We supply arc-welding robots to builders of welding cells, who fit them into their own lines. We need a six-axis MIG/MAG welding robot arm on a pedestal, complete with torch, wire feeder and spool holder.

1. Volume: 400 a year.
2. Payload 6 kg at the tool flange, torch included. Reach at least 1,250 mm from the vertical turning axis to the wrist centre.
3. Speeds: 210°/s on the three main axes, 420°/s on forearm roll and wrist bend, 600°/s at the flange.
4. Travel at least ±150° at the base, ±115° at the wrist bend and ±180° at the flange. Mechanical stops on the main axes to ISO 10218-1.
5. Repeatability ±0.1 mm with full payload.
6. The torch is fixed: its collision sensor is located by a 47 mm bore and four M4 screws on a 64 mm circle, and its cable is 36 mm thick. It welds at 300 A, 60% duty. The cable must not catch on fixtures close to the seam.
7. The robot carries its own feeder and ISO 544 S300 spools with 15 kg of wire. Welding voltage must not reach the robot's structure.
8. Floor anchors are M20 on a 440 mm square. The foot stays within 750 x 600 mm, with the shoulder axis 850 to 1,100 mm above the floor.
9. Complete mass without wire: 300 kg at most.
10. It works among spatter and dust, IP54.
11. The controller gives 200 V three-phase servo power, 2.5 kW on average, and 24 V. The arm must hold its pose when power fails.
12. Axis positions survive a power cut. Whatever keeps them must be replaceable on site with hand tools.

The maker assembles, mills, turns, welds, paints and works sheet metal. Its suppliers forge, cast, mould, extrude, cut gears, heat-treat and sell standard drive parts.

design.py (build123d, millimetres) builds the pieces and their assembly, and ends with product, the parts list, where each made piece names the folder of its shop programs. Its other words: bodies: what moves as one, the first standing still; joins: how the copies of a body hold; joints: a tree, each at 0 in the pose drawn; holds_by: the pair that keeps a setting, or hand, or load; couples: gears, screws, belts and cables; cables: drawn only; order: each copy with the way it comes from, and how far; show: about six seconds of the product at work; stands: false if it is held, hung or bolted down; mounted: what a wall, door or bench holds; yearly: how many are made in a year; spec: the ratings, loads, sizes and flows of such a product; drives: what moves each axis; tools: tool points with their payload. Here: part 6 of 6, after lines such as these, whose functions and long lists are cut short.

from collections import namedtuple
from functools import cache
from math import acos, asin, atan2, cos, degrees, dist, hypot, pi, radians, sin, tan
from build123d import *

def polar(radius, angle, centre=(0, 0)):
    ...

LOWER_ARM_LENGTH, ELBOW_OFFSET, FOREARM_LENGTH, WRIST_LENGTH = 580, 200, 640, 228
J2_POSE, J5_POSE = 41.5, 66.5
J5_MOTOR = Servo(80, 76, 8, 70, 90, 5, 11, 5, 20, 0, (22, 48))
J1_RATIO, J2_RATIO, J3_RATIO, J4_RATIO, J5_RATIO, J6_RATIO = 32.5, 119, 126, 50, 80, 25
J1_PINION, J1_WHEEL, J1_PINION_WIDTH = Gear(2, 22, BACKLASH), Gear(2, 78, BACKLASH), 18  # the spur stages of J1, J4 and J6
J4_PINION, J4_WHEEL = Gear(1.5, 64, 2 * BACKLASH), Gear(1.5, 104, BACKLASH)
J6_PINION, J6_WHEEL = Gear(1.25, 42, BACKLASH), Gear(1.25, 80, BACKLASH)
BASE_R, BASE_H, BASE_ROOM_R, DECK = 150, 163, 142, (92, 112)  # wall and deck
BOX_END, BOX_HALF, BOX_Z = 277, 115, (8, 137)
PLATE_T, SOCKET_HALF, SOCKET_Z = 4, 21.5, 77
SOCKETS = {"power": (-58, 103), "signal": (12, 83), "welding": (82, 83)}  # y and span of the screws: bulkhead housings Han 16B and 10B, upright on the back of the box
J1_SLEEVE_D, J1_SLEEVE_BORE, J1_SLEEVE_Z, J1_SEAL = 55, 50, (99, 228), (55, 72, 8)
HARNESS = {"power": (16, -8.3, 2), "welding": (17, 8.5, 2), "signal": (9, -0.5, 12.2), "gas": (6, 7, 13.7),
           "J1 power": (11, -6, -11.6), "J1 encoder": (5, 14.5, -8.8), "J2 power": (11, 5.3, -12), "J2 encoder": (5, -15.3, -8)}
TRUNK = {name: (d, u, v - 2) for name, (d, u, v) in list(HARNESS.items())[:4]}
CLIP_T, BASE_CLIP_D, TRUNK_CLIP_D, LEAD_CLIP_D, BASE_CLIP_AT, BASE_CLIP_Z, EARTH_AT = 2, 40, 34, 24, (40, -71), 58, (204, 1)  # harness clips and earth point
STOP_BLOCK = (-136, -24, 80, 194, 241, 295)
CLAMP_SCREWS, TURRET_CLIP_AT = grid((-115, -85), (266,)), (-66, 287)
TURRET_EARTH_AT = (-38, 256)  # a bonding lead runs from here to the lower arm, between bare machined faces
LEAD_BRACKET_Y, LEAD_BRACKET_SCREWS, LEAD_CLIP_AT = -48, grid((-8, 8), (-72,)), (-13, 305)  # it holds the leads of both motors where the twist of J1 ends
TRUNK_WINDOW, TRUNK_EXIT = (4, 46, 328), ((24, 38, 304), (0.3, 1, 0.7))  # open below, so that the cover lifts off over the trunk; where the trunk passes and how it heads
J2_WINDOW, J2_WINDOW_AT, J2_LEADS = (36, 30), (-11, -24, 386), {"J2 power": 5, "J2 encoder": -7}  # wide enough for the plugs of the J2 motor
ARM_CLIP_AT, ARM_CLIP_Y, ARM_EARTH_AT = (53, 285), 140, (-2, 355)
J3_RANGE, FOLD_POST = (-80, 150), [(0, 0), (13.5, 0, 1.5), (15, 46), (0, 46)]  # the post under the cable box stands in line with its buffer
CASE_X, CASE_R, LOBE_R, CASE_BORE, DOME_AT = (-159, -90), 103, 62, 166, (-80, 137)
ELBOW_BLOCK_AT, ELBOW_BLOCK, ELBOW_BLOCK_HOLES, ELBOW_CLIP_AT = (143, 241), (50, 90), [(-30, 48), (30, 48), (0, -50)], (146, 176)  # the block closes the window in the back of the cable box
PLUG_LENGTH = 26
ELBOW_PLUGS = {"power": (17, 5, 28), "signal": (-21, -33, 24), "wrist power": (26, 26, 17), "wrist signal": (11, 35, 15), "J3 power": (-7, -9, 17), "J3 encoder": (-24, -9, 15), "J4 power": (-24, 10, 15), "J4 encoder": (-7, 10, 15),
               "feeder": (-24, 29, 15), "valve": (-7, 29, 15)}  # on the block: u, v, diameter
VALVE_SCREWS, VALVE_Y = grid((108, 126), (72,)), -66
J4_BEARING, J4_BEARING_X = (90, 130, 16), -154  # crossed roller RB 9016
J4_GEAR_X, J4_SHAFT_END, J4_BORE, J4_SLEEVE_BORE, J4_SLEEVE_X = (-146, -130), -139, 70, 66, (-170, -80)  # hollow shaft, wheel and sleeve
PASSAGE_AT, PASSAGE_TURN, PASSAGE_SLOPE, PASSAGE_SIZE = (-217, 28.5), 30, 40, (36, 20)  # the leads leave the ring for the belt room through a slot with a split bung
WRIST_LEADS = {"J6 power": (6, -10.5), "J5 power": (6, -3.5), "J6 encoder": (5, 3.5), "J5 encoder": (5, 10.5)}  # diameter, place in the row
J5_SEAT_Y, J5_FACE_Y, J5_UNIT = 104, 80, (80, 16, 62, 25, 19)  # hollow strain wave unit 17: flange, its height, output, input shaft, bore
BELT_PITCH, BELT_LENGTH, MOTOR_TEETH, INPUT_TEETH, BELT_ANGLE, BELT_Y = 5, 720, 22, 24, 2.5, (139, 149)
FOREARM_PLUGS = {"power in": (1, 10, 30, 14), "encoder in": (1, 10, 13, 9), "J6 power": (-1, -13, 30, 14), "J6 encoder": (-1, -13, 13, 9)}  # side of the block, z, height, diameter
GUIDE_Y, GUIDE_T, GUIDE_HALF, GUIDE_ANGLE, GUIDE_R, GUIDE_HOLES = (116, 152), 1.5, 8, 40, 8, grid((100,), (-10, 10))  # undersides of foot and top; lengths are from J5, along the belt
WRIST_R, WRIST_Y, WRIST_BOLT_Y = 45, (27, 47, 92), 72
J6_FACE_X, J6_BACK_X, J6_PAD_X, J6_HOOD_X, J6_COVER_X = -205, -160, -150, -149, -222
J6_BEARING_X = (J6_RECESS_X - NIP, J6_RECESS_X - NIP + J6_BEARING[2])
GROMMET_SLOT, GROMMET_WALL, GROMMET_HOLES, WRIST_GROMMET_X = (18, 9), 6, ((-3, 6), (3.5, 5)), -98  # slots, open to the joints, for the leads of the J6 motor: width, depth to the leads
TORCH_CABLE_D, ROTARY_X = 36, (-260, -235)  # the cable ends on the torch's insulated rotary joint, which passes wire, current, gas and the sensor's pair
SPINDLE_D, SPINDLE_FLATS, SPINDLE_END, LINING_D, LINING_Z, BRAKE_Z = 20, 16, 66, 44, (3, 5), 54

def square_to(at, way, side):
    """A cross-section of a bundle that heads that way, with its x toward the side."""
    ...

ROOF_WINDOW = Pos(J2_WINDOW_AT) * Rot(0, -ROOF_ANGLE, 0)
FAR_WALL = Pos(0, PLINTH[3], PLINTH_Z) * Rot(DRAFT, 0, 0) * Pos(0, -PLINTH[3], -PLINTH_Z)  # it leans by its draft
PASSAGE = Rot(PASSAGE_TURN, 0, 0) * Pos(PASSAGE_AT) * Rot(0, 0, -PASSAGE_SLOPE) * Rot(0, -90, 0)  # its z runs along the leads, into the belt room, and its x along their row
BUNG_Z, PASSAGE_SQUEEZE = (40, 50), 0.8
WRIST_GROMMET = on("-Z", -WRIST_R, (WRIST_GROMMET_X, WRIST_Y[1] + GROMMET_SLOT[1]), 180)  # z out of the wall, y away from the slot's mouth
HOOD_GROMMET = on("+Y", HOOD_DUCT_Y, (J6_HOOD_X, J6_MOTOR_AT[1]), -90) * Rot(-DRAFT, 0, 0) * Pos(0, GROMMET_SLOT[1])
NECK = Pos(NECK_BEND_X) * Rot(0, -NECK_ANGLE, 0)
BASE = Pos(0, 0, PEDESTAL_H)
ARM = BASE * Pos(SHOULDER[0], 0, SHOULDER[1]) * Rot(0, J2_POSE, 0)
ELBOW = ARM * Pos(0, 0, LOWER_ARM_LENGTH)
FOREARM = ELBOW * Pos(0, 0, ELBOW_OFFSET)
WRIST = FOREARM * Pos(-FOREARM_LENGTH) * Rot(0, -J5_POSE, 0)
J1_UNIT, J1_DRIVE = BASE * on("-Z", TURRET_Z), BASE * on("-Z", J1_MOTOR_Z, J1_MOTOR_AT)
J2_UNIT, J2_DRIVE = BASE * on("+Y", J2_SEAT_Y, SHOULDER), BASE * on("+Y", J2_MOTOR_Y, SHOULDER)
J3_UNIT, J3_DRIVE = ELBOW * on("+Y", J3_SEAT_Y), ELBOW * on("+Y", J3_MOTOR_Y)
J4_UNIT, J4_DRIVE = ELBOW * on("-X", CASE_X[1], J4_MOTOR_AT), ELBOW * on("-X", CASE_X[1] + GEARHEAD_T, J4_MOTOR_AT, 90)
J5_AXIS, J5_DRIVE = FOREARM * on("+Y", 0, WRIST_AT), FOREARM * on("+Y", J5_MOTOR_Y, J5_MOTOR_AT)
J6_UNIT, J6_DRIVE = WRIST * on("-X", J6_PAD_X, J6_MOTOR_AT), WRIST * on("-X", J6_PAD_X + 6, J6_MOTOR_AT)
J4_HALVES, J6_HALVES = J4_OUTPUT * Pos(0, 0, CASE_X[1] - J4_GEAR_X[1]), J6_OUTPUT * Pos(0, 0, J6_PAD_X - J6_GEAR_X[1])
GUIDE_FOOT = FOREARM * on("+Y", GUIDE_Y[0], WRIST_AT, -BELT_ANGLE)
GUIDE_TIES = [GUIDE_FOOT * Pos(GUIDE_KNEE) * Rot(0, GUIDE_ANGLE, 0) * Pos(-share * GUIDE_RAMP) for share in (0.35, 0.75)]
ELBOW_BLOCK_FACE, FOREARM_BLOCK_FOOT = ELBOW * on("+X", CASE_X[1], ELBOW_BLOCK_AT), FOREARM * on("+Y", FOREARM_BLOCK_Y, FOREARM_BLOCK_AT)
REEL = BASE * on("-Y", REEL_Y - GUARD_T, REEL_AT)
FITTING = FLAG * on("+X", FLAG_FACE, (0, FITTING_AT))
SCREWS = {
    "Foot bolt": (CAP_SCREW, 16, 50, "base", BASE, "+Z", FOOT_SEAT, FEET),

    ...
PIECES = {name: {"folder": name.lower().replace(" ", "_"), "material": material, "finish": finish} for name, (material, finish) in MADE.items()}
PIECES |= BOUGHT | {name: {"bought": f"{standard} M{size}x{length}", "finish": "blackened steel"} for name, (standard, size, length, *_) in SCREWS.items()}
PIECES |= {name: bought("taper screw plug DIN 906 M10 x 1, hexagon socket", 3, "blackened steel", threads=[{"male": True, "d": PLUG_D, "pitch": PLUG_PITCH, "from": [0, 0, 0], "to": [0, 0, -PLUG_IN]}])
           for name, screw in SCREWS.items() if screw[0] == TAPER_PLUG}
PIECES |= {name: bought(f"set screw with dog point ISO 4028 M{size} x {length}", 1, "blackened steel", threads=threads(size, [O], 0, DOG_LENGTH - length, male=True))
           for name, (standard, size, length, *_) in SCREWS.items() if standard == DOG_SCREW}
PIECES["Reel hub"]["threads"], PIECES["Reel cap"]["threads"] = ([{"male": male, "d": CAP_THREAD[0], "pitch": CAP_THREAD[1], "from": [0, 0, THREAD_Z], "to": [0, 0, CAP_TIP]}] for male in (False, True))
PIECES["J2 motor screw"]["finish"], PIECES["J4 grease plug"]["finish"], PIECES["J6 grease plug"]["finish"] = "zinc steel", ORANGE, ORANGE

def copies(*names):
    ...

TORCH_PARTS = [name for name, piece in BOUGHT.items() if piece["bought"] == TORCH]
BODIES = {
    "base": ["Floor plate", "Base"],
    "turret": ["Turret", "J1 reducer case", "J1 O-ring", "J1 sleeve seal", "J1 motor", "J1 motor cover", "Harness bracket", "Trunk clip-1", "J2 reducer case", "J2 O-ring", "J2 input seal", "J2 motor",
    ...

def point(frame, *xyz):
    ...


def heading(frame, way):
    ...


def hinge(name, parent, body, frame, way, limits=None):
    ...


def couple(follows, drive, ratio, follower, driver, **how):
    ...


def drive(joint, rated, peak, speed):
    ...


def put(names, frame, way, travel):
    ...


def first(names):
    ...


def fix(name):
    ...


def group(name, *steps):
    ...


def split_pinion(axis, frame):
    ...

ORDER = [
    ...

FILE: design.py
    put("@base", BASE, "+Z", 20), fix("Foot bolt"), put("Foot nut", BASE, "-Z", 20),
    group("J1 drive", first("J1 motor, J1 rotor"), put("J1 pinion", J1_DRIVE, "+Z", 25), put("J1 pinion washer", J1_DRIVE, "+Z", 5), fix("J1 pinion screw with thread lock")),
    group("J1 cover", first("J1 motor cover"), put("Trunk entry seal", BASE * FAR_WALL, "-Z", 75), put("J2 lead grommet", BASE * ROOF_WINDOW, "+Z", 10)),
    put("Lead bracket", BASE, "+Z", 50), fix("Lead bracket screw with thread lock"), put("Lead clip", BASE, "+Y", 10), fix("Lead clip screw with thread lock"),
    put("@J1 drive", BASE, "+Z", 120), fix("J1 motor screw"), put("@J1 cover", BASE, "+Z", 200), fix("J1 cover screw"), put("Harness bracket", BASE, "+Y", 10), fix("Harness bracket screw with thread lock"),
    put("Trunk clip-1", BASE, "+Y", 10), fix("Turret clip screw"), put("Earth lug-2", BASE, "+Y", 10), fix("Turret earth screw"),
    # the input gears of J2 and J3 are screwed to their motors first and go in with them; here they come with their reducers
    put("J2 reducer case, J2 reducer carrier, J2 input gear, J2 O-ring", BASE, "+Y", 130), fix("J2 case screw"), put("J2 input seal", BASE, "-Y", 30), put("J2 motor, J2 rotor", BASE, "-Y", 60), fix("J2 motor screw"), fix("J2 input screw with thread lock"),
    group("lower arm", first("Lower arm"), put("Stop buffer-1, Stop buffer-2", ARM, "-X", 15), put("Stop buffer-3, Stop buffer-4", ARM, "+X", 15), put("Trunk clip-2", ARM, "+Y", 60), fix("Arm clip screw"),
          put("Earth lug-3", ARM, "+Y", 60), fix("Arm earth screw"), put("Edge guard-1", ARM, "-Z", 15), put("Edge guard-2", ARM, "+Z", 15), put("J2 diamond pin, J3 diamond pin", ARM, "-Y", 20)),
    put("@lower arm", ARM, "+Y", 20), fix("J2 carrier screw"), fix("J2 outlet plug"),
    group("J3 plate", first("J3 motor plate"), put("J3 input seal", ELBOW, "+Y", 15)),
    group("elbow", first("Elbow housing"), put("J4 rear seal", ELBOW, "-X", 75), put("J3 reducer case, J3 reducer carrier, J3 input gear, J3 O-ring", ELBOW, "+Y", 120), fix("J3 case screw"),
          put("@J3 plate", ELBOW, "-Y", 20), fix("J3 plate screw"), put("J3 motor, J3 rotor", ELBOW, "-Y", 40), fix("J3 motor screw"), fix("J3 input screw with thread lock"), fix("J3 grease plug"), fix("J4 grease plug"),
          fix("J4 outlet plug"), put("Connector block", ELBOW, "+X", 25), fix("Elbow block screw"), put("Trunk clip-3", ELBOW, "+X", 10), fix("Elbow clip screw")),
    put("@elbow", ELBOW, "-Y", 20), fix("J3 carrier screw"), fix("J3 outlet plug"),
    group("J6 flange", first("Tool flange"), put("J6 bearing retainer", WRIST, "+X", 20), put("J6 bearing outer ring, J6 bearing inner ring", WRIST, "+X", 20), put("J6 clamp ring", WRIST, "+X", 10),
          fix("J6 clamp screw with thread lock")),
    group("J6 cover", first("J6 gear cover"), put("J6 seal", WRIST, "+X", 25), fix("J6 grease plug")),
    group("J6 hood", first("J6 motor cover"), put("Grommet-2", WRIST * HOOD_GROMMET, "-Y", 20)), split_pinion("J6", J6_HALVES),
    group("wrist", first("Wrist body"), put("J5 diamond pin", WRIST, "+Y", 20), fix("J6 outlet plug"), put("J5 cable sleeve", WRIST, "+Y", 30), put("J6 gearhead case, J6 gearhead output, J6 sun wheel, J6 O-ring", WRIST, "+X", 50), put("J6 motor, J6 rotor", WRIST, "+X", 25), fix("J6 motor screw"),
          put("@J6 split pinion", WRIST, "-X", 25), put("J6 pinion washer", WRIST, "-X", 10), fix("J6 pinion screw with thread lock"),
          put("@J6 flange", WRIST, "-X", 50), put("J6 retainer screw with thread lock", WRIST, "-X", 60), put("@J6 cover", WRIST, "-X", 30), fix("J6 cover screw"), fix("J6 lobe screw"),
          put("@J6 hood", WRIST, "+X", 115), fix("J6 motor cover screw"), put("Grommet-1", WRIST, "-Y", 20)),
    group("J4 ring", first("J4 ring"), put("J4 front seal", FOREARM, "-X", 20)),
    group("lead guide", first("Lead guide"), put("Eye bush", FOREARM, "+Y", 10)),
    group("J5 drive", first("J5 motor plate"), put("J5 motor, J5 rotor", FOREARM, "-Y", 25), fix("J5 motor screw"), put("J5 motor pulley", FOREARM, "+Y", 20), fix("Motor pulley screw with thread lock")),
    group("forearm", first("Forearm"), put("Cable bung", FOREARM * PASSAGE, "+Z", 15), put("J4 dowel", FOREARM, "+X", 10), put("J4 hollow shaft", FOREARM, "+X", 15), fix("Forearm rear screw"), put("Forearm front screw", FOREARM, "-X", 50), put("@J4 ring", FOREARM, "+X", 70),
          put("J4 bearing outer ring, J4 bearing inner ring", FOREARM, "+X", 35), put("J4 bearing retainer", FOREARM, "+X", 20), fix("J4 retainer screw with thread lock"), put("J4 wheel", FOREARM, "+X", 20), fix("J4 wheel screw with thread lock"), put("J4 cable sleeve", FOREARM, "+X", 80),
          put("J5 reducer case, J5 reducer output, J5 wave generator", FOREARM, "+Y", 60), fix("J5 case screw"), put("J5 input pulley", FOREARM, "+Y", 15), fix("Input pulley screw with thread lock"),
          put("Forearm connector block", FOREARM, "+Y", 50), fix("Forearm block screw"), put("@J5 drive", FOREARM, "+Y", 85),
          {"put": ["J5 belt-1"], "in_place": "wound"},  # an endless belt, looped over the pulleys and tightened in the motor plate's slots
          fix("J5 plate screw with thread lock"), put("@lead guide", FOREARM, "+Y", 40), fix("Lead guide screw with thread lock"), {"put": copies("Cable tie"), "in_place": "tied"},
          put("@wrist", FOREARM, "-Y", 75), fix("J5 output screw"), put("Wrist cover", FOREARM, "-Y", 10), fix("Wrist cover screw"), fix("Wrist cover end screw"), put("Forearm cover", FOREARM, "+Y", 25), fix("Forearm cover screw")),
    put("@forearm", FOREARM, "-X", 90), fix("J4 ring screw"), put("J4 sleeve bush", FOREARM, "+X", 10), put("J4 guide tube", FOREARM, "+X", 175), put("Guide tube screw with thread lock", FOREARM, "-Z", 60),
    split_pinion("J4", J4_HALVES),
    group("J4 gearhead", first("J4 gearhead case, J4 gearhead output, J4 wave generator"), put("@J4 split pinion", ELBOW, "-X", 15), put("J4 pinion washer", ELBOW, "-X", 5), fix("J4 pinion screw with thread lock")),
    put("@J4 gearhead", ELBOW, "+X", 65), fix("J4 gearhead screw"), put("J4 motor, J4 rotor", ELBOW, "+X", 35), fix("J4 motor screw"),
    put("Lower arm cover", ARM, "+Y", 10), fix("Arm cover screw"), put("Cable box lid", ELBOW, "+Y", 10), fix("Cable box screw"),
    put("Feeder bracket", ELBOW, "+X", 20), fix("Feeder bracket screw with thread lock"), put("Gas valve", ELBOW, "-Y", 10), fix("Valve screw"),
    put("Feeder insulating plate", ELBOW, "+Z", 10), put("Wire feeder", ELBOW, "+Z", 30), put("Feeder insulating bush", ELBOW, "+Z", 8), put("Feeder washer", ELBOW, "+Z", 5), fix("Feeder screw"), put("Feeder knob", ELBOW, "+Z", 15),
    group("reel stand", first("Reel post"), put("Reel arm", BASE, "-Y", 10), put("Conduit fitting", FITTING, "+Z", 10)),
    group("guard", first("Guard dish"), put("Guard band", BASE, "-Y", 20)),
    put("@reel stand", BASE, "-Y", 20), fix("Post screw with thread lock"), put("@guard", BASE, "-Y", 130), put("Reel spindle", BASE, "-Y", 140), fix("Reel screw with thread lock"),
    group("hub", first("Reel hub"), put("Drive pin", BASE, "-Y", 10)), put("Brake lining", BASE, "-Y", 70), put("@hub", BASE, "-Y", 140),
    *[put(name, BASE, "-Y", 65) for name in ("Brake washer", "Brake spring", "Spring washer")], fix("Brake screw with thread lock"), put("Reel cap", BASE, "-Y", 20),
    put("Flange dowel", WRIST, "-X", 10), put("Torch adaptor", WRIST, "-X", 30), fix("Adaptor screw"), put(", ".join(TORCH_PARTS), WRIST, "-X", 20), fix("Sensor screw"),
]

# ---------------------------------------------------------------- cables
# Rails, from the cabinet, whose fuses guard them and whose stop circuit takes the drives' torque off and lets the brakes close:
#   servo power, 200 V three-phase, one drive for each motor: power socket; J1, J2 and J3 (peak 30, 36 and 18 A) on its nine 40 A contacts and cores of 2.5, 2.5 and 1.5 mm2,
#     J4, J5 and J6 (peak 6, 6 and 4 A) on nine of its 10 A contacts; brakes, 24 V 3.5 A, on eight more (two are returns)
#   earth, 4 mm2: power socket to the base's earth screw; a core in each motor's lead earths the link that carries it; the lower arm, which carries none,
#     has a 4 mm2 bonding lead from the turret's earth screw to its own
#   encoders 5 V 1 A with their serial lines, collision sensor 24 V 20 mA into the stop circuit: signal socket
#   encoder back-up, 3.6 V 0.3 mA: cell, battery board, signal socket
# and from the welding source:
#   feeder motor 24 V 5 A, gas valve 24 V 0.25 A: four 10 A contacts of the power socket
#   welding current, 300 A at 60% duty: welding socket, 95 mm2 cable, feeder, torch cable, tip; it returns through the work. Torch, feeder, wire and spool are live, and are
#     insulated from the robot by the torch's bush, the feeder's plate and bushes, the conduit and its fitting, and the reel's hub
#   shielding gas, 15 l/min: welding socket, hose, valve, hose, feeder, torch cable, nozzle
# J1 and J2 have a power lead with the brake's pair and an encoder lead each, straight from the sockets. The power and signal trunks end on the block on the elbow,
# which feeds J3, J4, the feeder, the valve, and a screened power lead and a screened encoder lead each for J5 and J6. Those of J6 are plugged again at the block in the forearm.
# The torch cable holds the wire's liner, the welding conductor, the gas and the sensor's pair. All that pass a joint are robot cables for 360 degrees of twist a metre:
# the wrist's leads are twisted by 315 at J4 and 240 at J5, and the torch's rotary joint keeps the turns of J4 and J6 out of its cable.
def run(body, frame, *stops):
    """Points of a cable: x, y, z and the way it heads there."""
    return [[body, point(frame, *stop[:3]), heading(frame, stop[3])] for stop in stops]


def bundled(body, frame, line, *stops):
    """Points of one line of a bundle: x, y, z of the bundle's middle, the way it heads there, and its side."""
    return [run(body, frame * square_to(stop[:3], *stop[3:]), (*line[1:], 0, "+Z"))[0] for stop in stops]


def cable(d, *runs, finish="black rubber"):
    return {"d": d, "finish": finish, "through": [stop for part in runs for stop in part]}


def up_j1(name, socket, beside, above, *stops):
    """From a socket to the clip under the deck; from there it lies free, in a loop and up the sleeve, so that the twist of J1 has over 0.5 m."""
    y, z = BASE_CLIP_AT[1] - BASE_CLIP_D / 2 - 9, BASE_CLIP_Z - CLIP_T - BASE_CLIP_D / 2
    rise = DECK[0] - z
    loop = [(*polar(-y / 2, a, (3 - rise, y / 2)), z, (*polar(1, a - 90), 0), "-Z") for a in range(270, 89, -30)]
    up = [(3 - rise + u, 0, DECK[0] + w, (-w, 0, u), (u, 0, w)) for u, w in (polar(rise, a) for a in (-60, -30, 0))]
    return (run("base", BASE, (SOCKET_BACK, SOCKETS[socket][0] + beside, SOCKET_Z + above, "-X"), *stops)
            + bundled("base", BASE, HARNESS[name], (BASE_CLIP_AT[0] + 8, y, z, "-X", "-Z"), *loop, *up) + bundled("turret", BASE, HARNESS[name], (2, 0, J1_SLEEVE_Z[1] - 20, "+Z", "+X")))


def past_j2(line):
    """From the clip on the turret, past the J2 axis, to the clip in the lower arm."""
    reach = TRUNK_CLIP_D / 2
    y, z = STOP_BLOCK[3] + 3 + CLIP_T + reach, TURRET_CLIP_AT[1] + reach + 9
    return (bundled("turret", BASE, line, (TURRET_CLIP_AT[0] + 12, y, z, "-X", "+Y"), (TURRET_CLIP_AT[0] - 4, y, z, "-X", "+Y"), (-118, 214, 332, (-1, -0.1, 1), "+Y"), (-146, 209, 386, (-0.2, -0.1, 1), "+Y"))
            + bundled("lower arm", ARM, line, (10, 188, 8, (-0.3, -0.5, 1), "+Y"), (22, 160, 90, (0.3, -0.1, 1), "+Y"), (*IN_ARM, 200, "+Z", "+Y"), (*IN_ARM, ARM_CLIP_AT[1] + 8, "+Z", "+Y")))


def trunk(name):
    """Out of the turret, past the J2 axis, through the lower arm and past the J3 axis to the clip on the elbow."""
    line, reach = TRUNK[name], TRUNK_CLIP_D / 2
    return (bundled("turret", BASE, line, (13, 5, 269, (0.2, 0.4, 1), "+X")) + bundled("turret", BASE * FAR_WALL * square_to(*TRUNK_EXIT, "+X"), line, (0, 0, -8, "+Z", "+X"), (0, 0, 8, "+Z", "+X"))
            + bundled("turret", BASE, line, (34, 110, 322, "+Y", "+X"), (-1, 194, 316, (-1, 1, 0), (1, 1, 0))) + past_j2(line)
            + bundled("lower arm", ARM, line, (*IN_ARM, 420, "+Z", "+Y"), (20, 162, 520, (0.1, 0.1, 1), "+Y"))
            + bundled("elbow", ELBOW, line, (7, 169, 27, (-0.5, 0.1, 1), (-0.3, 1, 0)), (-49, 172, 101, (-0.7, -0.1, 1), (-1, 1, 0)), (CASE_X[1] + CLIP_T + reach, ELBOW_CLIP_AT[0] + reach + 9, ELBOW_CLIP_AT[1], "+Z", (-1, 0.4, 0))))


def in_lead_clip(u, v):
    return run("turret", BASE, (LEAD_CLIP_AT[0] + LEAD_CLIP_D / 2 + 9 + u, LEAD_BRACKET_Y + CLIP_T + LEAD_CLIP_D / 2 + v, LEAD_CLIP_AT[1], "+Z"))


def through_roof(name):
    return run("turret", BASE * ROOF_WINDOW, (0, J2_LEADS[name], -2, "+Z"))


def from_elbow_block(plug, *stops):
    return run("elbow", ELBOW_BLOCK_FACE, (*ELBOW_PLUGS[plug][:2], 4 + PLUG_LENGTH, "+Z")) + run("elbow", ELBOW, *stops)


def at_forearm_block(plug, way):
    side, z, height, _ = FOREARM_PLUGS[plug]
    return run("forearm", FOREARM_BLOCK_FOOT, (side * (4 + PLUG_LENGTH), -z, height, way))


def through_j4(name, plug, above, *stops):
    """From the elbow's block in a free loop behind the gear case, along the guide tube, through the bung and over the J5 motor: J4 twists it over 0.54 m."""
    (d, u), (y, z, _), r = WRIST_LEADS[name], ELBOW_PLUGS[plug], PASSAGE_AT[1]
    row, in_ring = (d, u, 0), polar(r, PASSAGE_TURN + degrees(u / r))
    loop = (10, 163, 281, (1, 0, 0.1), "+Z"), (56, 142, 283, (1, -1, 0), "+Z"), (72, 102, 280, (0, -1, -0.15), "+Z"), (50, 63, 269, (-1, -0.8, -0.3), "+Z"), (-14, 40, 237, (-1, -0.3, -0.55), (0, -0.3, 1))
    return cable(d, run("elbow", ELBOW_BLOCK_FACE, (y, z + above, 4 + PLUG_LENGTH, "+Z")), bundled("elbow", ELBOW, row, *loop), run("elbow", FOREARM, (J4_SLEEVE_X[1] + 6, *in_ring, "-X")),
                 run("forearm", FOREARM, (PASSAGE_AT[0] + 10, *in_ring, "-X")), run("forearm", FOREARM * PASSAGE, (u, 0, 10, "+Z"), (u, 0, BUNG_Z[1], "+Z")),
                 bundled("forearm", FOREARM, row, (-287, 71, 50, (-1, 0.5, 0.7), (0, -1, 0.7)), (-336, 84, 65, "-X", "-Y")), run("forearm", FOREARM, *stops[:-1]), stops[-1])


def at_j5_motor(depth):
    return run("forearm", J5_DRIVE, (-J5_MOTOR.size / 2 - 11, 0, -depth, "+X"))


def wrist_loop(line):
    """Down out of the J5 sleeve, and once round the wrist's room like a clock spring."""
    r, x = WRIST_LOOP
    start = degrees(acos(r / -x))
    (out_x, out_z), (side_x, side_z) = polar(1, start + 90), polar(1, start)
    down = [((r - u) * out_x, 68 - w, (r - u) * out_z, (w * out_x, -u, w * out_z), (side_x, 0, side_z)) for u, w in (polar(r, a) for a in (0, 45, 90))]
    turns = [(centre, 44 + (a - 45) / 27, *polar(r, a)) for centre, first in ((x, 90), (0, 270)) for a in range(first, first + 181, 45)]
    return bundled("wrist", WRIST, line, *down, *[(centre + u, y, w, (-w, 2, u), (u, 0, w)) for centre, y, u, w in turns],
                   (-53, 59, r, "-X", "+Z"), (-85, 57, 12, (-1, -0.1, -1), (-1, 0, 1)), (WRIST_GROMMET_X, WRIST_Y[1] + GROMMET_SLOT[1], -20, "-Z", "-X"))


def to_j6(plug, u, d, outside, in_hood):
    """Up the guide, through its eye, the J5 sleeve and the wrist, and by two grommets to the motor: J5 twists it over 0.55 m, from the last tie to the first grommet."""
    over = GUIDE_T + d / 2
    return cable(d, at_forearm_block(plug, "-X"), run("forearm", GUIDE_FOOT, (GUIDE_HOLES[0][0], -u, over + 2, (-1, 0, 0.2))), *(run("forearm", tie, (0, -u, over, "-X")) for tie in GUIDE_TIES),
                 run("forearm", GUIDE_FOOT, (42, -u, 43, (-1, 0, 0.4)), (18, -u, 46, (-1, 0, -0.1)), (2, -u, 37, (-0.8, 0, -1)), (-3, -u, 21, "-Z")),
                 wrist_loop((d, u, 0)), run("wrist", WRIST * WRIST_GROMMET, (u, 0, -GROMMET_WALL / 2, "+Z")), run("wrist", WRIST, *outside),
                 run("wrist", WRIST * HOOD_GROMMET, (u, 0, -GROMMET_WALL / 2, "-Z")), run("wrist", WRIST, *in_hood))


IN_ARM = ARM_CLIP_AT[0] - TRUNK_CLIP_D / 2 - 9, ARM_CLIP_Y + CLIP_T + TRUNK_CLIP_D / 2
BOND, WRIST_LOOP = (4, -7.5, 11.5), (25, -36)  # the bonding lead in the trunk's clips; radius and far centre of the loop
SOCKET_BACK = BOX_END + PLATE_T - 14
CABLES = [
    cable(16, up_j1("power", "power", -6, -4, (200, -74, 64, (-1, -0.2, -0.1)), (109, -88, 46, (-1, -0.2, 0.2))), trunk("power"), run("elbow", ELBOW_BLOCK_FACE, (ELBOW_PLUGS["power"][0], ELBOW_PLUGS["power"][1] - 24, 23, "+Y"))),
    cable(9, up_j1("signal", "signal", 0, 10, (211, -43, 106, (-0.5, -1, 0.2)), (161, -95, 63, (-1, -0.6, -0.8)), (98, -99, 37, (-1, -0.2, 0))), trunk("signal"), run("elbow", ELBOW, (-73, 152, 199, (0, -0.9, 1))), run("elbow", ELBOW_BLOCK_FACE, (ELBOW_PLUGS["signal"][0] + 18, ELBOW_PLUGS["signal"][1], 18, (-1, 0.4, 0)))),
    cable(17, up_j1("welding", "welding", 0, -14, (177, 1, 28, (-0.3, -1, -0.2)), (111, -83, 27, (-1, -0.4, -0.1))), trunk("welding"), run("elbow", ELBOW, (-52, 191, 236, (0.9, 0.2, 1)), (-8, 187, 254, (1, -0.35, 0.1)), (34, 142, 248, (0.3, -1, -0.2)), (27, 77, 231, (-0.3, -1, -0.2)), (15, 26, 222, (0, -1, -0.1)))),
    cable(6, up_j1("gas", "welding", 0, 18, (216, 25, 47, (0.1, -0.9, -1)), (187, -72, 20, (-1, -0.6, 0)), (102, -100, 20, (-1, -0.3, -0.1))), trunk("gas"),
          run("elbow", ELBOW, (-77, 141, 197, (0.2, -1, 0)), (-2, 90, 156, (0.8, -1, -0.2)), (49, 8, 120, (0.4, -1, -0.3)), (66, -52, 102, (0.2, -1, -0.3)), (92, VALVE_Y - 8, 94, "+X")), finish="grey plastic"),
    cable(6, run("elbow", ELBOW, (142, VALVE_Y - 8, 94, "+X"), (167, -59, 107, (0.3, 1, 0.6)), (150, -23, 123, (-1, 0.4, 0.1)), (82, -35, 135, (-1, -0.1, 0.7)), (48, -34, 194, (-0.8, 0.1, 1)), (24, -28, 206, "-X")), finish="grey plastic"),
    cable(11, up_j1("J1 power", "power", 6, 12, (190, -57, 74, (-1, -0.1, -0.2)), (110, -72, 54, (-1, -0.3, -0.2))), in_lead_clip(-4, -4.5), run("turret", BASE, (-3, -43, 340, (0, -0.3, 1)), (5, -48, 363, (0.9, -0.2, 1)), (25.6, -50, 376, (1, 0, 0.3)))),
    cable(5, up_j1("J1 encoder", "signal", 0, -20, (177, -4, 53, (-1, -0.3, -0.1)), (105, -50, 24, (-1, -0.9, -0.2))), in_lead_clip(6.5, -6), run("turret", BASE, (13, -35, 360, "+Z"), (25.6, -46, 406, (1, -0.3, 0.6)))),
    cable(11, up_j1("J2 power", "power", 6, -24, (170, -52, 52, (-1, 0, -0.1)), (105, -63, 40, (-1, -0.5, -0.2))), in_lead_clip(3, 5), run("turret", BASE, (10, -22, 350, "+Z")), through_roof("J2 power"), run("turret", BASE, (-45, -46, 430, (-0.5, -0.8, 1)), (-87, -70, 450, "-X"))),
    cable(5, up_j1("J2 encoder", "signal", -8, 24, (176, -31, 88, (-1, -0.8, -0.4)), (103, -69, 64, (-1, -0.5, -0.3))), in_lead_clip(-6.5, 5.5), run("turret", BASE, (6, -32, 355, "+Z")), through_roof("J2 encoder"),
          run("turret", BASE, (-45, -80, 412, (-0.3, -1, 0.3)), (-63, -137, 440, (-0.6, -1, 0.6)), (-87, -150, 450, "-X"))),
    cable(4, run("base", BASE, (SOCKET_BACK, SOCKETS["power"][0], SOCKET_Z + 30, "-X"), (233, -20, 112, (-0.3, 1, 0.4)), (230, 0, 132, "+Z"), (219, 1, 148, (-1, 0, 0.3)), (EARTH_AT[0] + 5, EARTH_AT[1], 148, (-1, 0, -0.3))), finish="green plastic"),
    cable(BOND[0], run("turret", BASE, (TURRET_EARTH_AT[0] + 5, STOP_BLOCK[3] + 3, TURRET_EARTH_AT[1], "+X"), (-11, 203, 272, (0.3, 0.2, 1)), (-25, 205, 295, (-1, 0.1, 0.5))), past_j2(BOND),
          run("lower arm", ARM, (7, 147, 324, (-0.45, -0.25, 1)), (ARM_EARTH_AT[0], ARM_CLIP_Y + 3, ARM_EARTH_AT[1] - 5, "+Z")), finish="green plastic"),
    cable(1.6, run("base", BASE, (230, -26.7, 156, "+Y"), (226, -6, 160, (-0.2, 1, 0.3)), (223, 16, 166, "+Y"), (223, 26, 156, "-Z"), (223, 26, 147, "-Z")), finish="red plastic"),
    cable(1.6, run("base", BASE, (230, -77.3, 156, "-Y"), (222, -86, 158, "-X"), (214, -76, 160, "+Y"), (214, -16, 166, "+Y"), (225.5, 15, 170, "+Y"), (225.5, 26, 159, "-Z"), (225.5, 26, 147, "-Z"))),
    cable(4, run("base", BASE, (232, 70, 147, "+Z"), (232, 69, 155, (0, -0.2, 1)), (234, 54, 174, (0.1, -1, 0.3)), (236, 24, 173, (0, -1, -0.3)), (235, 3, 148, (0, -0.1, -1)), (244, 10, 114, (0.8, 0.5, -1)), (SOCKET_BACK, 18, 102, "+X"))),
    cable(9, from_elbow_block("J3 power", (-17, 98, 197, (-0.3, -1, -1)), (-8, -14, 111, (0.1, -1, -0.1)), (0, -48, 77, (0, -0.2, -1)), (0, -65, 46, (0, -1, -0.7)))),
    cable(5, from_elbow_block("J3 encoder", (-30, 87, 200, (-0.3, -1, -0.9)), (14, -17, 109, (0.2, -1, -0.2)), (18, -46, 80, (0, -0.3, -1)), (18, -80, 52, "-Y"), (4, -120, 46, "-Y"))),
    cable(6, from_elbow_block("J4 power", (-26, 78, 202, (-0.3, -0.8, -1)), (-30, 0, 139, (0.2, -1, -0.1)), (-20, -62, 128, "-Y"))),
    cable(5, from_elbow_block("J4 encoder", (-12, 84, 200, (0.2, -0.8, -1)), (26, 0, 134, (0.1, -1, -0.1)), (30, -62, 128, "-Y"))),
    cable(5, from_elbow_block("valve", (0, 96, 200, (0.4, -0.6, -1)), (66, 10, 126, (0.3, -1, -0.2)), (81, -54, 121, (0.6, -1, 0.1)), (112, -74, 108, (0.6, 0, -1)))),
    cable(6, from_elbow_block("feeder", (-20, 70, 196, (0, -0.6, -1)), (-22, -20, 166, "-Y"), (4, -64, 170, (1, -0.2, 0)), (26, -66, 170, "+X"))),
    through_j4("J6 power", "wrist power", -3.5, (-391, 109, 55, (-1, 0.4, -0.45)), at_forearm_block("power in", "-X")),
    through_j4("J5 power", "wrist power", 3.5, (-399, 96, 67, (-1, 0.3, -0.4)), (-414, 108, 33, (0.3, 0, -1)), at_j5_motor(J5_MOTOR.plugs[0])),
    through_j4("J6 encoder", "wrist signal", -3, (-401, 92, 56, (-1, 0.4, -0.6)), at_forearm_block("encoder in", "-X")),
    through_j4("J5 encoder", "wrist signal", 3, (-393, 74, 62, (-1, 0.1, -0.4)), (-412, 80, 34, (0.1, 0.2, -1)), at_j5_motor(J5_MOTOR.plugs[1])),
    to_j6("J6 power", *GROMMET_HOLES[0], [(-102, 64, -63, (-0.9, 0.8, -1)), (-126, 65, -76, (-1, -0.5, -0.2))], [(-134, 30, -79, (1, -1, 0)), (-120, 24, -79, "+X"), (-109, 24, -78, "+X")]),
    to_j6("J6 encoder", *GROMMET_HOLES[1], [(-105, 60, -56, (-0.7, 0.5, -1)), (-127, 63, -70, (-1, -0.4, -0.3))], [(-134, 30, -72, (1, -1, 0.15)), (-117, 24, -69, (1, 0, 0.1)), (-86, 24, -68, (1, 0, -0.1)), (-69, 25, -73, (1, 0, -0.5))]),
    cable(4, run("flange", WRIST, (-256, 24, 26, "-X"), (-300, 23, 28, "-X"), (-340, 12, 20, (-1, -0.6, -0.3))), finish="grey plastic"),
    # the torch cable with its rotary joint is 900 long for the 892 that the straight wrist needs, and bows out of the scoop when the wrist bends; its sheath is corrugated
    cable(TORCH_CABLE_D, run("elbow", FOREARM, (-8, 0, 0, "-X"), (-190, 0, 0, "-X")), run("forearm", FOREARM, (-262, 2, 4, (-1, 0.2, 0.2)), (-350, -1, 20, (-1, -0.3, 0.1)), (-459, -10, 27, (-1, -0.3, -0.1)), (-583, -45, 11, (-1, 0, -0.2)), (-657, -27, -34, (-0.8, 0.4, -1))),
          run("wrist", WRIST, (J6_BACK_X, 0, 0, "-X")), run("cable end", WRIST, (ROTARY_X[1], 0, 0, "-X")), finish="#303030 plastic"),
    cable(15, run("turret", FITTING, (0, 0, 72, "+Z")), run("turret", BASE, (466, -268, 682, (1, 0.1, -0.15)), (817, -218, 539, (1, 0.25, -0.7)), (985, -105, 310, (0, 0.9, -1)), (910, 16, 235, (-1, 0.75, 0.15)), (823, 55, 331, (-0.7, 0.05, 1))),
          run("elbow", BASE, (634, 18, 695, (-0.5, -0.15, 1))), run("elbow", FOREARM, (200, 0, 0, "-X"))),
]

product = {
    "name": "Six-axis hollow-wrist arc welding robot arm on a pedestal",
    "yearly": 400,
    "pieces": PIECES,
    "bodies": {body: copies(*names, *(name for name, screw in SCREWS.items() if screw[3] == body)) for body, names in BODIES.items()},
    # the machined joints of gear rooms and covers get liquid gasket, and the grease plugs thread sealant; neither is listed
    "joins": [[*copies(a, b), how] for a, b, how in [
        ("Column", "Floor plate", "weld"), ("Top plate", "Column", "weld"), *[(f"Gusset-{k}", plate, "weld") for k in (1, 2, 3, 4) for plate in ("Column", "Floor plate")],  # MAG fillet welds
        ("Reel arm", "Reel post", "weld"), ("Guard band", "Guard dish", "weld"),
        ("J4 cable sleeve", "J4 hollow shaft", "glue"), ("J5 cable sleeve", "Wrist body", "glue"),  # anaerobic retaining compound
        ("Flange dowel", "Tool flange", "press"), ("J1 stop sleeve", "J1 stop pin", "press"), ("Drive pin", "Reel hub", "press"),
        ("Foot dowel", "Top plate", "press"), ("Diamond pin", "Top plate", "press"), ("J1 diamond pin", "Base", "press"), ("J2 diamond pin", "Lower arm", "press"), ("J3 diamond pin", "Lower arm", "press"),
        ("J4 dowel", "Forearm", "press"), ("J5 diamond pin", "Wrist body", "press"), ("J4 pinion pin", "J4 pinion", "press"), ("J6 pinion pin", "J6 pinion", "press"),
        ("Hatch plug", "Turret", "press"), ("J2 lead grommet", "J1 motor cover", "press"), ("Cable bung", "Forearm", "press"), ("Cable tie-1", "Lead guide", "tie"), ("Cable tie-2", "Lead guide", "tie"),
        ("J1 sleeve seal", "Turret", "press"), ("J2 input seal", "Turret", "press"), ("J3 input seal", "J3 motor plate", "press"), ("J4 front seal", "J4 ring", "press"),
        ("J4 rear seal", "Elbow housing", "press"), ("J6 seal", "J6 gear cover", "press"),
        ("Eye bush", "Lead guide", "press"), ("Edge guard-1", "Lower arm", "clamp"), ("Edge guard-2", "Lower arm", "clamp"),
        ("Grommet-1", "Wrist body", "press"), ("Grommet-2", "J6 motor cover", "press"), ("J4 sleeve bush", "J4 cable sleeve", "press"), ("Encoder battery", "Retaining clip", "snap")]],
    "joints": [
        hinge("J1", "base", "turret", J1_UNIT, "-Z", [-170, 170]), hinge("J2", "turret", "lower arm", J2_UNIT, "+Z", [-155 - J2_POSE, 90 - J2_POSE]), hinge("J3", "lower arm", "elbow", J3_UNIT, "+Z", list(J3_RANGE)),
        hinge("J4", "elbow", "forearm", FOREARM * Pos(J4_BEARING_X), "+X", [-170, 170]), hinge("J5", "forearm", "wrist", WRIST * Pos(0, J5_SEAT_Y), "+Y", [J5_POSE - 130, J5_POSE + 130]),
        hinge("J6", "wrist", "flange", WRIST * Pos(sum(J6_BEARING_X) / 2), "+X", [-205, 205]),
        hinge("J1 centre", "turret", "J1 centre", J1_UNIT, "-Z"), hinge("J1 rotor", "turret", "J1 rotor", J1_DRIVE, "-Z"),
        hinge("J2 rotor", "turret", "J2 rotor", J2_DRIVE, "+Z"), hinge("J3 rotor", "elbow", "J3 rotor", J3_DRIVE, "+Z"),
        hinge("J4 pinion", "elbow", "J4 pinion", J4_UNIT, "-Z"), hinge("J4 rotor", "elbow", "J4 rotor", J4_DRIVE, "-Z"),
        hinge("J5 input", "forearm", "J5 input", J5_AXIS * Pos(0, 0, J5_SEAT_Y), "+Z"), hinge("J5 rotor", "forearm", "J5 rotor", J5_DRIVE, "+Z"),
        hinge("J6 pinion", "wrist", "J6 pinion", J6_UNIT, "-Z"), hinge("J6 rotor", "wrist", "J6 rotor", J6_DRIVE, "-Z"),
        hinge("torch rotary joint", "flange", "cable end", WRIST * Pos(ROTARY_X[0]), "+X"),
        hinge("reel", "turret", "reel", REEL * Pos(0, 0, BRAKE_Z / 2), "+Z") | {"holds_by": copies("Brake lining", "Reel hub")}],

    "couples": [
        couple("J1 centre", "J1", J1_RATIO, "J1 centre gear", "J1 reducer carrier", unit=True), couple("J1 rotor", "J1 centre", -J1_WHEEL.teeth / J1_PINION.teeth, "J1 pinion", "J1 wheel"),
        couple("J2 rotor", "J2", J2_RATIO, "J2 input gear", "J2 reducer carrier", unit=True), couple("J3 rotor", "J3", -J3_RATIO, "J3 input gear", "J3 reducer carrier", unit=True),
        couple("J4 pinion", "J4", -J4_WHEEL.teeth / J4_PINION.teeth, "J4 pinion", "J4 wheel"), couple("J4 rotor", "J4 pinion", -J4_RATIO, "J4 wave generator", "J4 gearhead output", unit=True),
        couple("J5 input", "J5", -J5_RATIO, "J5 wave generator", "J5 reducer output", unit=True), couple("J5 rotor", "J5 input", INPUT_TEETH / MOTOR_TEETH, "J5 motor pulley", "J5 input pulley", belt="J5 belt-1"),
        couple("J6 pinion", "J6", -J6_WHEEL.teeth / J6_PINION.teeth, "J6 pinion", "Tool flange"), couple("J6 rotor", "J6 pinion", J6_RATIO, "J6 sun wheel", "J6 gearhead output", unit=True)],
    "drives": [drive("J1", 430, 1200, 210), drive("J2", 567, 1020, 210), drive("J3", 235, 610, 210), drive("J4", 38, 110, 420), drive("J5", 28, 56, 420), drive("J6", 12, 30, 600)],
    "tools": [{"on": "Tool flange-1", "at": point(WRIST, -WRIST_LENGTH, 0, 0), "payload_kg": 6}],
    "cables": CABLES,
    "order": ORDER,
    "show": [{"move": {"J1": -45, "J2": -45, "J3": -35, "J5": 45}, "seconds": 1.5}, {"move": {"J2": -68, "J3": -12, "J4": 25, "J5": -10, "J6": -110}, "seconds": 1},
             {"move": {"J1": 25, "J4": -25, "J6": 110}, "seconds": 2.5, "steady": True}, {"move": dict.fromkeys(("J1", "J2", "J3", "J4", "J5", "J6"), 0), "seconds": 1.5}],
    "stands": False,
    "mounted": ["Floor plate-1"],
    "spec": {"grams": 251000, "volts": 200, "watts": 2500, "ip": 54,
             "flows": [{"of": "argon", "bar": 0.2, "in": point(WRIST, -290, 0, 0), "out": point(WRIST * NECK, -115, 0, 5.5), "bore": 2}]},
}
